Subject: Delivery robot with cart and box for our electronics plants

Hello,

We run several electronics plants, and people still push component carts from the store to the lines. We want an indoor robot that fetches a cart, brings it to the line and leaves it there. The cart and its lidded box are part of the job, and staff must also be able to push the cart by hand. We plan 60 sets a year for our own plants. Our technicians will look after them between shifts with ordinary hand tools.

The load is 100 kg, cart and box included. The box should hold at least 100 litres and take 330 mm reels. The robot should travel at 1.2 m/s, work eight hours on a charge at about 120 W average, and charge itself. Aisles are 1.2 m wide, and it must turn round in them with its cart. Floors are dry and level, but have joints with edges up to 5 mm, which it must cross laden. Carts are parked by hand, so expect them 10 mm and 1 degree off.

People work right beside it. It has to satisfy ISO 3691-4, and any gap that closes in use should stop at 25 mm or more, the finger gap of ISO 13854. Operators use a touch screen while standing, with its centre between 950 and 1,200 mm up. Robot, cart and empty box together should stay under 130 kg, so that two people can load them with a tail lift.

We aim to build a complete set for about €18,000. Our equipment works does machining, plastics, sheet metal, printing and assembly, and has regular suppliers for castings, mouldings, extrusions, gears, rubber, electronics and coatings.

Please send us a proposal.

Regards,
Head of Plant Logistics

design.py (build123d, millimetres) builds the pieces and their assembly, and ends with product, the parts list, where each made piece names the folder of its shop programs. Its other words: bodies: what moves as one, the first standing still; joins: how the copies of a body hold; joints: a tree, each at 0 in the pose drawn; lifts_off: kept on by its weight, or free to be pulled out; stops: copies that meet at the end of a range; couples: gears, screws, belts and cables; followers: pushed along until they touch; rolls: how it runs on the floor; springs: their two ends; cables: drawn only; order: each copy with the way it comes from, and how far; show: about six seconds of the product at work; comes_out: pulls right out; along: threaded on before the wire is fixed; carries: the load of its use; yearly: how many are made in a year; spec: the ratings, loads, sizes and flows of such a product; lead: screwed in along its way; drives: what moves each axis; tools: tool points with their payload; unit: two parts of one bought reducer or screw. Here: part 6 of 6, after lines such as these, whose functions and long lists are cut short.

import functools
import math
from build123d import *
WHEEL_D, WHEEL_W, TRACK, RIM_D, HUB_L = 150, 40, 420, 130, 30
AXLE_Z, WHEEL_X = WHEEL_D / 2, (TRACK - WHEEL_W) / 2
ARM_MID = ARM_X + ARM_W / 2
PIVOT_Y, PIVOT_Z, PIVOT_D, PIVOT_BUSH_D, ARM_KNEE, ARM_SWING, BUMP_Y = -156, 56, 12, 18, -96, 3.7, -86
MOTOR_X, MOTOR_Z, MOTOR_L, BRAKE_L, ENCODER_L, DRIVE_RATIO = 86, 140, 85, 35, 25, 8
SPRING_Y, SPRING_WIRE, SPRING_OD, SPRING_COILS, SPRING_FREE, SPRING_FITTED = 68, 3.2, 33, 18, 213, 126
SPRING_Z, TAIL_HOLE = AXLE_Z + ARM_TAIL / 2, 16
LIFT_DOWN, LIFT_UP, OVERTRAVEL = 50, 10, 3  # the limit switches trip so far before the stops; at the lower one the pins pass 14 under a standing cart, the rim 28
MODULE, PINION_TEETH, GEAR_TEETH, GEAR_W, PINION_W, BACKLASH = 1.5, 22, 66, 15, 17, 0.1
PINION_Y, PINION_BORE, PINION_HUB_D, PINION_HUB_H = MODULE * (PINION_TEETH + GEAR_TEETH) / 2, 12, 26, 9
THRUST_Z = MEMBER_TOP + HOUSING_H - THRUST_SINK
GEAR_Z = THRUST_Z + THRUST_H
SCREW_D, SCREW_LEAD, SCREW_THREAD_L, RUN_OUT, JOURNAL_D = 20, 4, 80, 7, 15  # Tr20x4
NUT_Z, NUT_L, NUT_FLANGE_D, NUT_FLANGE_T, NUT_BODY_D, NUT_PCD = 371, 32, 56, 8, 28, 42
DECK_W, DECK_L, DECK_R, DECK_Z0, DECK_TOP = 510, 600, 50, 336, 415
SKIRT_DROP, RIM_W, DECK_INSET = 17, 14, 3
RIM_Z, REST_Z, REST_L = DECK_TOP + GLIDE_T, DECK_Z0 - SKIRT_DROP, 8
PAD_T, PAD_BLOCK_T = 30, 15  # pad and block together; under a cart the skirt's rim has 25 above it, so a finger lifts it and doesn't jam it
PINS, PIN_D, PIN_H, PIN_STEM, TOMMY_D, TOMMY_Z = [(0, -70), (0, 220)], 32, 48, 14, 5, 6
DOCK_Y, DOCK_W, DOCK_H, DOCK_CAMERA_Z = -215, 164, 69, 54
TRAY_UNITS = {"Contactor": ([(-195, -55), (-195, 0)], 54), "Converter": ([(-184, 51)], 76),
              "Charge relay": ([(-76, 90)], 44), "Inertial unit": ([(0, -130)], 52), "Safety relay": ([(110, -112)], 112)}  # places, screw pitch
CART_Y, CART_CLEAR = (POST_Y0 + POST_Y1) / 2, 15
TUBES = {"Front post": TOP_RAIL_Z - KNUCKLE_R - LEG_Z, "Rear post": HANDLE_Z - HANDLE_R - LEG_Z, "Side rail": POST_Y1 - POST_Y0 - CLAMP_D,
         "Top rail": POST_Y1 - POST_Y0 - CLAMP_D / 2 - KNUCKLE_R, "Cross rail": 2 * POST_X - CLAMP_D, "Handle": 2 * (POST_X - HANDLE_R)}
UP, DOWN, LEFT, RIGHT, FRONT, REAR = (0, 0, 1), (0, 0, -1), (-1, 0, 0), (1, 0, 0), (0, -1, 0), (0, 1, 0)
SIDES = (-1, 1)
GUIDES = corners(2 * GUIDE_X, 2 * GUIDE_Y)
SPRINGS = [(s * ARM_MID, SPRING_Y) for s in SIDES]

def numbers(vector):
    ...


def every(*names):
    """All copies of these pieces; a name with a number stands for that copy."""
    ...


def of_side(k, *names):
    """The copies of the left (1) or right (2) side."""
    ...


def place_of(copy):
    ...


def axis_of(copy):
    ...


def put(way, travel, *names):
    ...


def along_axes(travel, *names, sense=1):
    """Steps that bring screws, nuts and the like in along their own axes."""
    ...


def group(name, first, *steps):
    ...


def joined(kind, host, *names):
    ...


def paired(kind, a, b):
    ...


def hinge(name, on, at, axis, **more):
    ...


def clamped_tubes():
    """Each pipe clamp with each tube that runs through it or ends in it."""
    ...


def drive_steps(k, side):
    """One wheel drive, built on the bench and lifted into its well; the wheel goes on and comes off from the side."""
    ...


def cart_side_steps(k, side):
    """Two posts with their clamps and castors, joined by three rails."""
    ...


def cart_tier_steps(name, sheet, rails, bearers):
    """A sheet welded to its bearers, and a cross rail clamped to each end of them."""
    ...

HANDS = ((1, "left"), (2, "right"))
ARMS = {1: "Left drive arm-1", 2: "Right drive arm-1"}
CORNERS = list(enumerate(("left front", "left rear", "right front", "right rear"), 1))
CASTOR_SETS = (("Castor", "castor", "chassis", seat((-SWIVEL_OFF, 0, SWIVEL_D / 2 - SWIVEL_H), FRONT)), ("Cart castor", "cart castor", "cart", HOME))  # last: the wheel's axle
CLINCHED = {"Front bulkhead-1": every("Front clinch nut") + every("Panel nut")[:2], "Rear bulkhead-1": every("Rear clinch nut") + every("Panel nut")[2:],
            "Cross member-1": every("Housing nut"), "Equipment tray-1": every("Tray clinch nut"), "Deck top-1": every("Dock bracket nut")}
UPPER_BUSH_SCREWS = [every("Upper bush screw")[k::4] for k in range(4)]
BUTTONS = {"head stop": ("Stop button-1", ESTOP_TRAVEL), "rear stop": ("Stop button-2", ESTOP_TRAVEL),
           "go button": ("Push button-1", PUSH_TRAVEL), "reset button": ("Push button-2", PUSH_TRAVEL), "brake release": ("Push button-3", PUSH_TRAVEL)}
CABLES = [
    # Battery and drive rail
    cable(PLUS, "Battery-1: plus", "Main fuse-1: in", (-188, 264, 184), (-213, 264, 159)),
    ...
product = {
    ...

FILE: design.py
    "bodies": {
        "chassis": ["Floor plate-1"],
        **{f"{side} arm": [ARMS[k]] + of_side(k, "Pivot bush", "Wheel bearing outer ring", "Outer spacer", "Bearing cap", "Shaft seal", "Cap screw", "Gearbox",
                                              "Motor stator", "Motor brake", "Motor encoder", "Motor screw") for k, side in HANDS},
        **{f"{side} wheel": of_side(k, "Wheel shaft", "Wheel bearing inner ring", "Inner spacer", "Shaft circlip", "Gearbox key", "Wheel key", "Wheel hub", "Tyre",
                                    "Wheel washer", "Wheel screw", "Gearbox output") for k, side in HANDS},
        **{f"{side} rotor": of_side(k, "Motor rotor", "Gearbox input") for k, side in HANDS},
        "lift screw": every("Lift screw", "Lift gear", "Gear key", "Journal nut", "Lift bearing inner ring", "Thrust shaft washer"),
        "thrust cage": every("Thrust balls"),
        **{name: [copy] for name, (copy, _) in BUTTONS.items()},
        "lift motor": every("Lift motor shaft", "Lift pinion", "Pinion set screw"),
        "deck": every("Lift frame", "Lift nut", "Nut seat", "Shoulder screw", "Nut tube", "Tube screw", "Guide rod", "Rod flange", "Rod screw", "Stop washer", "Stop washer screw",
                      "Stop collar", "Collar set screw", "Deck top", "Deck dome", "Deck glide", "Dock bracket nut",
                      "Deck screw", "Pad block", "Deck pad", "Locating pin", "Cart sensor", "Cart sensor nut", "Dock bracket",
                      "Dock bracket screw", "Dock camera", "Dock camera screw", "Deck grommet", "Deck cable clamp"),
        "skirt": every("Deck rim", "Deck skirt", "Rear edge trim", "Side edge trim", "Light diffuser", "Light strip"),
        "cart": every("Docking plate", *TUBES, "Tee clamp", "Corner clamp", "Rail elbow", "Handle elbow", "Leg insert", "Cart castor stem", "Cart shelf",
                      "Box floor", "Box wall", "Box rivet", "Box lid"),
        **{f"{corner} {kind} {body}": [f"{piece} {part}-{k}"] for piece, kind, *_ in CASTOR_SETS for k, corner in CORNERS for body, part in (("swivel", "fork"), ("wheel", "wheel"))},
    },
    "joins": [
        # MIG fillets on the chassis; TIG on skirt, cart and box
        *joined("weld", "Floor plate-1", "Front bulkhead", "Rear bulkhead", "Mast gusset", "Bumper carrier", "Spring tower", "Battery tray"),
        *joined("weld", "Cross member-1", "Front bulkhead", "Rear bulkhead"),
        *joined("weld", "Front bulkhead-1", "Mast gusset"), *joined("weld", "Mast plate-1", "Mast gusset"), *paired("weld", "Tower cap", "Spring tower"),
        *joined("weld", "Deck rim-1", "Deck skirt"), ["Deck skirt-1", "Deck skirt-2", "weld"],
        *joined("weld", "Docking plate-1", *every("Side rail")[4:6]), *joined("weld", "Cart shelf-1", *every("Side rail")[6:]),
        *joined("weld", "Box floor-1", "Box wall"),
        *[[f"Leg insert-{k}", post, "weld"] for k, post in enumerate(("Front post-1", "Rear post-1", "Front post-2", "Rear post-2"), 1)],
        *[join for host, nuts in CLINCHED.items() for join in joined("press", host, *nuts)],
        ["Nut seat-1", "Lift nut-1", "rests"], ["Nut tube-1", "Nut seat-1", "rests"], *paired("press", "Guide rod", "Rod flange"),
        # Every screw of the running gear, the lift and the mast that has no lock nut gets medium thread glue; only those that turn are listed
        *paired("glue", "Wheel screw", "Wheel shaft"), ["Pinion set screw-1", "Lift pinion-1", "glue"],
        *joined("glue", "Lift frame-1", "Cart sensor"),  # thread glue here too, so that their gap to the cart stays as set
        *[join for k, _ in HANDS for join in joined("press", ARMS[k], *of_side(k, "Pivot bush")) + joined("press", f"Wheel shaft-{k}", *of_side(k, "Wheel bearing inner ring"))],
        *paired("snap", "Shaft circlip", "Wheel shaft"), *[join for k, _ in HANDS for join in joined("snap", f"Pivot pin-{k}", *of_side(k, "Pivot circlip"))],
        *paired("glue", "Droop buffer", "Droop washer"), *paired("press", "Droop buffer", "Spring rod"),
        *paired("press", "Shaft seal", "Bearing cap"), *paired("overmould", "Tyre", "Wheel hub"), *paired("clamp", "Gearbox input", "Motor rotor"),
        *joined("glue", "Floor plate-1", "Bump pad"), ["Bumper-1", "Bumper carrier-1", "glue"], ["Rear bumper-1", "Bumper carrier-2", "glue"],
        *joined("glue", "Deck top-1", "Pad block", "Deck dome", "Deck glide"), *paired("glue", "Deck pad", "Pad block"), ["Service recess-1", "Left panel-1", "glue"],
        *[[rest, f"Neck cover-{k % 2 + 1}", "glue"] for k, rest in enumerate(every("Skirt rest"))],
        *joined("glue", "Rear edge trim-1", "Deck skirt"), *paired("glue", "Side edge trim", "Deck skirt"),
        ["Deck cable clamp-1", "Lift frame-1", "glue"], ["Tray cable clamp-1", "Equipment tray-1", "glue"],
        ["Screen housing-1", "Head shell-1", "glue"], *paired("glue", "Light diffuser", "Deck skirt"), *paired("glue", "Light strip", "Light diffuser"),
        *joined("glue", "Left front shell-1", "Slot shelf", "Shell block-1", "Seam strap-1"), *joined("glue", "Right front shell-1", "Slot shelf", "Shell block-2", "Seam strap-2"),
        *joined("glue", "Rear shell-1", *every("Shell block")[2:]), *[[insert, f"Shell block-{k // 2 + 1}", "press"] for k, insert in enumerate(every("Cover insert"))],
        *joined("glue", "Slot shelf-1", "Slot wall", "Front skirt"), *joined("glue", "Slot shelf-2", "Slot wall"), *joined("glue", "Front skirt-1", "Sonar holder", "Seam strap"),
        *joined("press", "Rear shell-1", "Round sonar"), *joined("glue", "Mast cover-1", "Mast window", "Upper mast block"),
        *clamped_tubes(),
        ["Box floor-1", "Cart shelf-1", "rests"], ["Box lid-1", "Box wall-1", "rests"], ["Box lid-1", "Box wall-2", "rests"],
    ],
    "joints": [
        *[joint for (k, side), s in zip(HANDS, SIDES) for joint in (
            hinge(f"{side} arm", "chassis", (s * ARM_MID, PIVOT_Y, PIVOT_Z), RIGHT, range=[-ARM_SWING, ARM_SWING]),  # it droops only where the floor falls away
            hinge(f"{side} wheel", f"{side} arm", (s * TRACK / 2, 0, AXLE_Z), RIGHT),
            hinge(f"{side} rotor", f"{side} arm", (s * MOTOR_X, 0, MOTOR_Z), UP))],
        {"name": "lift", "type": "slide", "on": "chassis", "moves": "deck", "at": [0, 0, NUT_Z], "axis": list(UP), "range": [-LIFT_DOWN, LIFT_UP]},
        {"name": "skirt", "type": "slide", "on": "deck", "moves": "skirt", "at": [0, 0, RIM_Z], "axis": list(UP), "range": [0, LIFT_DOWN - SKIRT_DROP], "lifts_off": True},
        hinge("lift screw", "chassis", (0, 0, GEAR_Z), UP),
        hinge("thrust cage", "chassis", (0, 0, THRUST_Z), UP),
        hinge("lift motor", "chassis", (0, PINION_Y, GEAR_Z), UP),
        # In use the deck sinks 32 from under the standing cart and the robot drives out; the range is that of lifting the cart off
        {"name": "cart", "type": "slide", "on": "deck", "moves": "cart", "at": [*PINS[0], DECK_TOP + PAD_T], "axis": list(UP), "range": [0, DECK_TOP + DOCK_H], "lifts_off": True, "comes_out": True},
        *[joint for piece, kind, body, axle in CASTOR_SETS for k, corner in CORNERS for place in [place_of(f"{piece} wheel-{k}") * axle] for joint in (
            hinge(f"{corner} {kind} swivel", body, place_of(f"{piece} fork-{k}").position, UP),
            hinge(f"{corner} {kind} wheel", f"{corner} {kind} swivel", place.position, place.z_axis.direction))],
        *[{"name": name, "type": "slide", "on": "chassis", "moves": name, "at": numbers(place_of(copy).position), "axis": axis_of(copy), "range": [-travel, 0]}
          for name, (copy, travel) in BUTTONS.items()],
    ],
    "stops": [
        *[{"joint": f"{side} arm", "at": at, "between": [ARMS[k], f"{stop}-{k}"]} for k, side in HANDS for at, stop in ((-ARM_SWING, "Droop buffer"), (ARM_SWING, "Bump pad"))],
        {"joint": "lift", "at": -LIFT_DOWN, "between": ["Stop collar-2", "Ball bush-2"]},
        {"joint": "lift", "at": LIFT_UP, "between": ["Stop washer-4", "Ball bush-4"]},
    ],
    "couples": [
        *[{"follows": f"{side} rotor", "drive": f"{side} wheel", "ratio": s * DRIVE_RATIO, "between": [f"Gearbox input-{k}", f"Gearbox output-{k}"], "unit": True}
          for (k, side), s in zip(HANDS, SIDES)],
        {"follows": "lift screw", "drive": "lift", "ratio": -360 / SCREW_LEAD, "between": ["Lift screw-1", "Lift nut-1"]},
        {"follows": "lift motor", "drive": "lift screw", "ratio": -GEAR_TEETH / PINION_TEETH, "between": ["Lift pinion-1", "Lift gear-1"]},
    ],
    "followers": [{"joint": "skirt", "between": ["Deck skirt-1", "Skirt rest-1"], "toward": -1}],
    "springs": [{"copy": f"Spring-{k}", "from": [f"{side} arm", [x, y, SPRING_Z]], "to": ["chassis", [x, y, SPRING_Z + SPRING_FITTED]]} for (k, side), (x, y) in zip(HANDS, SPRINGS)],
    "drives": [
        # 0.95 and 2.85 N m through 8:1 at 94 %; 917 degrees a second are 1.2 m/s. In travel the drivers keep to the rated torque;
        # at an edge they give up to the peak for 2 s. Laden and from rest, 5 mm take 360 N and 8 mm 480, and at a friction of 0.6 the tyres pass 510 forward
        *[{"joint": f"{side} wheel", "by": [f"Motor stator-{k}", f"Motor rotor-{k}"], "rated": 7.1, "peak": 21.4, "speed": 917, "brake": True} for k, side in HANDS],
        # 2.2 N m through 3:1 on a self-locking Tr20x4 at 30 % give 3 kN; downward the driver keeps to 0.5 N m, which just lowers an unevenly laden deck.
        # The nut is captive on the deck, so a deck that is held up stalls the motor and cannot fall, and the limit switches and stops guard the nut too
        {"joint": "lift", "by": ["Lift motor-1", "Lift motor shaft-1"], "rated": 2500, "peak": 3000, "speed": 13},
    ],
    "tools": [{"on": "Deck top-1", "at": [0, CART_Y, DECK_TOP], "payload_kg": 100}],
    "rolls": {"along": list(FRONT), "wheels": [[f"{side} wheel", f"Tyre-{k}"] for k, side in HANDS] + [[f"{corner} castor wheel", f"Castor wheel-{k}"] for k, corner in CORNERS]},
    "carries": [{"on": ["Box floor-1"], "newtons": 700}],  # with cart and box, 100 kg on the deck
    "cables": CABLES,
    "order": [
        # The welded chassis
        {"put": ["Floor plate-1"]}, put(UP, 100, "Spring tower", "Battery tray"), put(UP, 20, "Tower cap"), put(FRONT, 60, "Bumper carrier-1"), put(REAR, 60, "Bumper carrier-2"),
        *[group(f"nutted {name.lower()}", f"{name}-1", *along_axes(10, CLINCHED[f"{name}-1"])) for name in ("Front bulkhead", "Cross member", "Rear bulkhead")],
        put(UP, 200, "@nutted front bulkhead"), put(REAR, 400, "@nutted cross member"), {"put": ["@nutted rear bulkhead"], "path": [[0, 2, 0], [0, 0, 25], [0, 300, 0]]},
        put(UP, 200, "Mast gusset"), put(FRONT, 60, "Mast plate"),
        *along_axes(200, "Bulkhead grommet", "Floor grommet"), put(FRONT, 60, "Bumper-1"), put(REAR, 60, "Rear bumper"), put(DOWN, 80, "Bump pad"),
        *along_axes(150, "Ball bush", sense=-1),
        *[{"put": [nut_ring], "path": [[0, 0, -40], [0, math.copysign(20, -y), 0], [math.copysign(80, x), 0, 0]]} for nut_ring, (x, y) in zip(every("Bush ring"), GUIDES)],
        *along_axes(150, "Bush screw", UPPER_BUSH_SCREWS[0]),
        group("fan", "Fan-1", *along_axes(30, "Fan filter", "Filter screw")), {"put": ["@fan"], "path": [[0, 35, 0], [0, 0, -160]]}, put(FRONT, 220, "Finger guard"), put(FRONT, 240, "Fan screw"),
        # Running gear
        *[put(DOWN, 80, f"Castor plate-{k}", f"Castor fork-{k}", f"Castor wheel-{k}") for k, _ in CORNERS],
        put(DOWN, 120, "Castor screw"),
        *[step for k, side in HANDS for step in (
            group(f"{side} spring rod", f"Spring rod-{k}", put(UP, 80, f"Spring seat-{k}"), put(UP, 80, f"Seat nut-{k}")), put(DOWN, 270, f"@{side} spring rod"))],
        put(UP, 100, "Tower nut"), put(DOWN, 220, "Spring"),
        *[step for k, side in HANDS for step in drive_steps(k, side)],
        *[step for (k, side), s in zip(HANDS, SIDES) for step in (
            group(f"{side} sill", f"Wheel sill-{k}", put(UP, 20, f"Mudguard-{k}"), put(UP, 70, *of_side(k, "Mudguard screw"))),
            {"put": [f"@{side} sill"], "path": [[0, 0, 46], [100 * s, 0, 0]]})],
        put(UP, 200, "Sill screw"),
        # Lift. Thrust bearing, gear teeth, screw, nut and both faces of its seat get lithium EP 2 grease as they go in
        group("screw", "Lift screw-1", put(RIGHT, 20, "Gear key"), put(DOWN, 80, "Lift gear")),
        group("nut", "Lift nut-1", put(UP, 20, "Nut seat"), put(UP, 20, "Nut tube"), put(DOWN, 50, "Shoulder screw")),
        group("lift drive", "Lift housing-1", *[put(DOWN, 30, f"Lift bearing outer ring-{k}", f"Lift bearing inner ring-{k}") for k in (2, 1)],
              put(DOWN, 80, "Lift motor", "Lift motor shaft"), put(UP, 50, "Lift motor screw"), put(UP, 40, "Lift pinion"), *along_axes(60, "Pinion set screw"),
              put(UP, 40, "Thrust housing washer", "Thrust balls", "Thrust shaft washer"), put(UP, 90, "@screw"), put(DOWN, 130, "Journal nut"),
              put(UP, 120, "Gear guard"), put(UP, 130, "Guard screw"), {**put(UP, 44, "@nut"), "lead": SCREW_LEAD, "at": [0, 0, NUT_Z]}),
        put(UP, 200, "@lift drive"), put(UP, 160, "Housing screw"),
        *along_axes(220, "Limit switch", sense=-1), *along_axes(200, "Limit switch nut"),
        # Electrics
        put(FRONT, 200, "Driver plate", "Computer"), put(FRONT, 200, "Servo driver"), put(FRONT, 200, "Driver screw", "Computer screw", "Bus bar"), put(FRONT, 200, "Bus bar screw"),
        group("scanner", "Scanner plate-1", put(UP, 20, "Scanner-1"), put(DOWN, 20, *every("Scanner screw")[:4])), put(FRONT, 130, "@scanner"), put(UP, 320, *every("Scanner plate screw")[:3]),
        group("charge contacts", "Charge block-1", *along_axes(80, "Charge pad", "Charge pad screw", "Charge pad nut", "Lug screw", "Charge lug", "Lug nut")),
        put(DOWN, 120, "@charge contacts"), put(DOWN, 120, "Charge block screw"),
        group("ledge", "Ledge plate-1", *along_axes(20, "Ledge gland", "Gland nut")),
        *along_axes(200, "Neck cover-2"), put(UP, 200, "Neck cover-1"), *along_axes(100, "Neck screw"), put(UP, 40, "Skirt rest"), put(UP, 200, "@ledge"), put(FRONT, 200, "Ledge screw"),
        *along_axes(320, "Main fuse", "Holder screw", "Tie rod", "Battery", "Battery bar", "Tie nut", "Tray standoff"),
        group("rear scanner", "Rear scanner plate-1", put(UP, 20, "Scanner-2"), put(DOWN, 20, *every("Scanner screw")[4:])),
        put(REAR, 80, "@rear scanner"), put(UP, 320, *every("Scanner plate screw")[3:]),
        # The tray is wired on the bench, and goes in with its cores to battery, charging pads and drivers hanging from it
        group("tray", "Equipment tray-1", *along_axes(70, "Tray clinch nut", "Tray cable clamp", "Tray grommet",
                                                      "Board standoff", ["Power board", "Controller board"], "Board screw", list(TRAY_UNITS), "Unit screw", "Precharge resistor", "Terminal screw"),
              put(RIGHT, 50, "Isolator", "Distribution block"), put(LEFT, 60, "Isolator nut", "Charging socket", "Block screw"),
              put(LEFT, 60, "Push button body-3", "Push button-3"), put(RIGHT, 60, "Charging socket nut", "Push button nut-3")),
        put(UP, 160, "@tray"), put(UP, 160, "Tray screw"),
        # Mast. The harness is laid after these steps, from the neck's socket down, while mast, nose and tray are open
        group("mast", "Mast back-1", put(FRONT, 30, "Spine", "Camera cradle"), put(REAR, 20, "Mast back screw", "Cradle screw"), *along_axes(50, "Mast camera", "Neck socket", "Neck socket screw")),
        put(FRONT, 80, "@mast"), put(FRONT, 80, "Spine bolt", "Lower mast block"), put(FRONT, 80, "Lower block screw"),
        # Deck
        *[{"put": [collar], "path": [[0, math.copysign(10, -y), 0], [math.copysign(80, x), 0, 0]]} for collar, (x, y) in zip(every("Stop collar"), GUIDES)],
        *[step for k, corner in CORNERS for step in (group(f"{corner} rod", f"Guide rod-{k}", put(UP, 50, f"Rod flange-{k}")), put(UP, 340, f"@{corner} rod"))],
        *along_axes(60, "Collar set screw"), *along_axes(110, "Stop washer", "Stop washer screw"),
        group("frame", "Lift frame-1", put(DOWN, 10, "Deck cable clamp")), put(UP, 80, "@frame"), *along_axes(80, "Tube screw", "Rod screw"), *along_axes(180, *UPPER_BUSH_SCREWS[1:]),
        group("platform", "Deck top-1", put(DOWN, 10, "Dock bracket nut"), *along_axes(20, "Deck glide"), put(UP, 20, "Deck grommet"), put(UP, 20, "Pad block", "Deck dome", "Dock bracket"), put(UP, 20, "Deck pad"),
              put(UP, 80, "Dock bracket screw"), put(UP, 60, "Dock camera"), put(FRONT, 100, "Dock camera screw")),
        group("deck", "Deck rim-1", put(DOWN, 100, "Deck skirt-1"), put(DOWN, 100, "Deck skirt-2"), put(DOWN, 190, "@platform"),
              put(DOWN, 40, "Light diffuser"), put(DOWN, 40, "Light strip"), put(DOWN, 50, "Rear edge trim", "Side edge trim")),
        {"put": ["@deck"], "path": [[0, 0, 120], [0, 600, 0]]}, *along_axes(110, "Deck screw", "Locating pin", "Cart sensor", "Cart sensor nut"),
        # Covers
        *[group(f"block {k}", f"Shell block-{k}", *along_axes(20, every("Cover insert")[2 * k - 2:2 * k])) for k, _ in CORNERS],
        *[group(f"{side} sonar", f"Sonar holder-{k}", put(REAR, 30, f"Twin sonar-{k}"), put(REAR, 30, *of_side(k, "Sonar screw"))) for k, side in HANDS],
        group("skirt", "Front skirt-1", put(REAR, 60, "@left sonar"), put(REAR, 60, "@right sonar")),
        group("slot lining", "Slot wall-1", put(FRONT, 20, "Slot shelf"), put(REAR, 20, "Slot wall-2")),
        group("front cover", "Left front shell-1", put(REAR, 200, "@slot lining"), put(FRONT, 200, "Right front shell"), put(FRONT, 80, "@skirt"),
              put(REAR, 160, "Seam strap"), put(REAR, 40, "@block 1"), put(REAR, 40, "@block 2")),
        group("rear cover", "Rear shell-1", put(FRONT, 40, "@block 3"), put(FRONT, 40, "@block 4"), *along_axes(40, "Round sonar", ["Stop button body-2", "Stop button-2"]),
              *along_axes(200, "Stop button nut-2", "Stop button contacts-2", sense=-1)),
        group("service panel", "Left panel-1", put(RIGHT, 30, "Service recess")),
        # The head is wired to the neck's plug on the bench before its back goes on. It is plugged in before the mast gets its cover, and comes off as a unit
        group("head top", "Screen housing-1", *along_axes(40, ["Signal tower", "Signal lens"], "Stub antenna", ["Whip antenna", "Antenna ferrule"]),
              put(DOWN, 200, "Signal tower nut", "Antenna nut")),
        group("head", "Head shell-1", put(UP, 40, "@head top"), put(LEFT, 20, "Code reader"), put(RIGHT, 40, "Reader screw"),
              *along_axes(150, "Chin camera", ["Speaker frame", "Speaker magnet", "Speaker cone", "Speaker terminals"], sense=-1),
              *along_axes(100, "Chin screw", "Speaker screw", "Speaker nut"),
              *along_axes(40, ["Stop button body-1", "Stop button-1"], every("Push button body")[:2] + every("Push button")[:2], ["Touch screen", "Screen panel"]),
              *along_axes(36, "Stop button nut-1", "Stop button contacts-1", every("Push button nut")[:2], sense=-1),
              *along_axes(80, "Screen clamp", sense=-1), *along_axes(80, "Screen screw"), put(REAR, 40, "Head back"), *along_axes(40, "Head shell screw")),
        put(UP, 180, "@head"), put(REAR, 700, "Head back screw"), *along_axes(60, "Neck plug", "Neck plug screw"),
        group("mast cover", "Mast cover-1", put(REAR, 80, "Mast window", "Upper mast block")),
        put(FRONT, 80, "@mast cover"), *along_axes(50, "Window screw", "Badge", "Badge screw"), put(REAR, 700, "Mast block screw"),
        # The side panels carry no wires, and the blade fuses lie right behind the left one. Drivers, computer, scanners, battery and main fuse lie behind
        # the end covers, whose screws a hex key reaches with the side panels off, wherever the deck stands. The battery is plugged in last, before the rear cover
        put(FRONT, 260, "@front cover"), put(REAR, 220, "@rear cover"),
        *[{"put": [screw], "path": [[0, math.copysign(120, -y), 0], [math.copysign(60, x), 0, 0]]} for screw in every("Cover screw") for x, y, _ in [place_of(screw).position]],
        put(LEFT, 60, "@service panel"), put(RIGHT, 30, "Right panel"), *along_axes(40, "Panel screw"),
        # Cart and box
        *[step for k, side in HANDS for step in cart_side_steps(k, side)],
        *cart_tier_steps("lifting tier", "Docking plate-1", (1, 2), (0, 1)), *cart_tier_steps("shelf tier", "Cart shelf-1", (3, 4), (2, 3, 4)),
        group("cart", "@left cart side", put(RIGHT, 60, "@lifting tier"), put(RIGHT, 60, "@shelf tier"), put(RIGHT, 60, "Handle"), put(RIGHT, 60, "@right cart side")),
        {"put": ["@cart"], "path": [[0, 0, LIFT_DOWN - CART_CLEAR], [0, 600, 0]]},
        group("box walls", "Box wall-1", put(UP, 600, "Box wall-2"), *along_axes(20, "Box rivet")),
        group("box", "Box floor-1", put(UP, 20, "@box walls")), put(UP, 900, "@box"), put(UP, 340, "Box lid"),
    ],
    "show": [
        {"light": True, "seconds": 0.4},
        {"move": {"roll": 500}, "seconds": 1.5},
        {"move": {"lift": -CART_CLEAR}, "seconds": 1.2},
        {"move": {"lift": -LIFT_DOWN, "cart": LIFT_DOWN - CART_CLEAR}, "seconds": 2},
        {"move": {"lift": -CART_CLEAR, "cart": 0}, "seconds": 2},
        {"move": {"lift": 0}, "seconds": 1.2},
        {"move": {"roll": 0}, "seconds": 3.4},
    ],
    "spec": {"grams": 105000, "volts": 25.6, "watts": 120, "run_hours": 8,
             "work": [{"drive": "lift", "by": "motor", "out": "lift", "travel": LIFT_DOWN + LIFT_UP, "newtons": 1000, "rated": 2500}]},
}
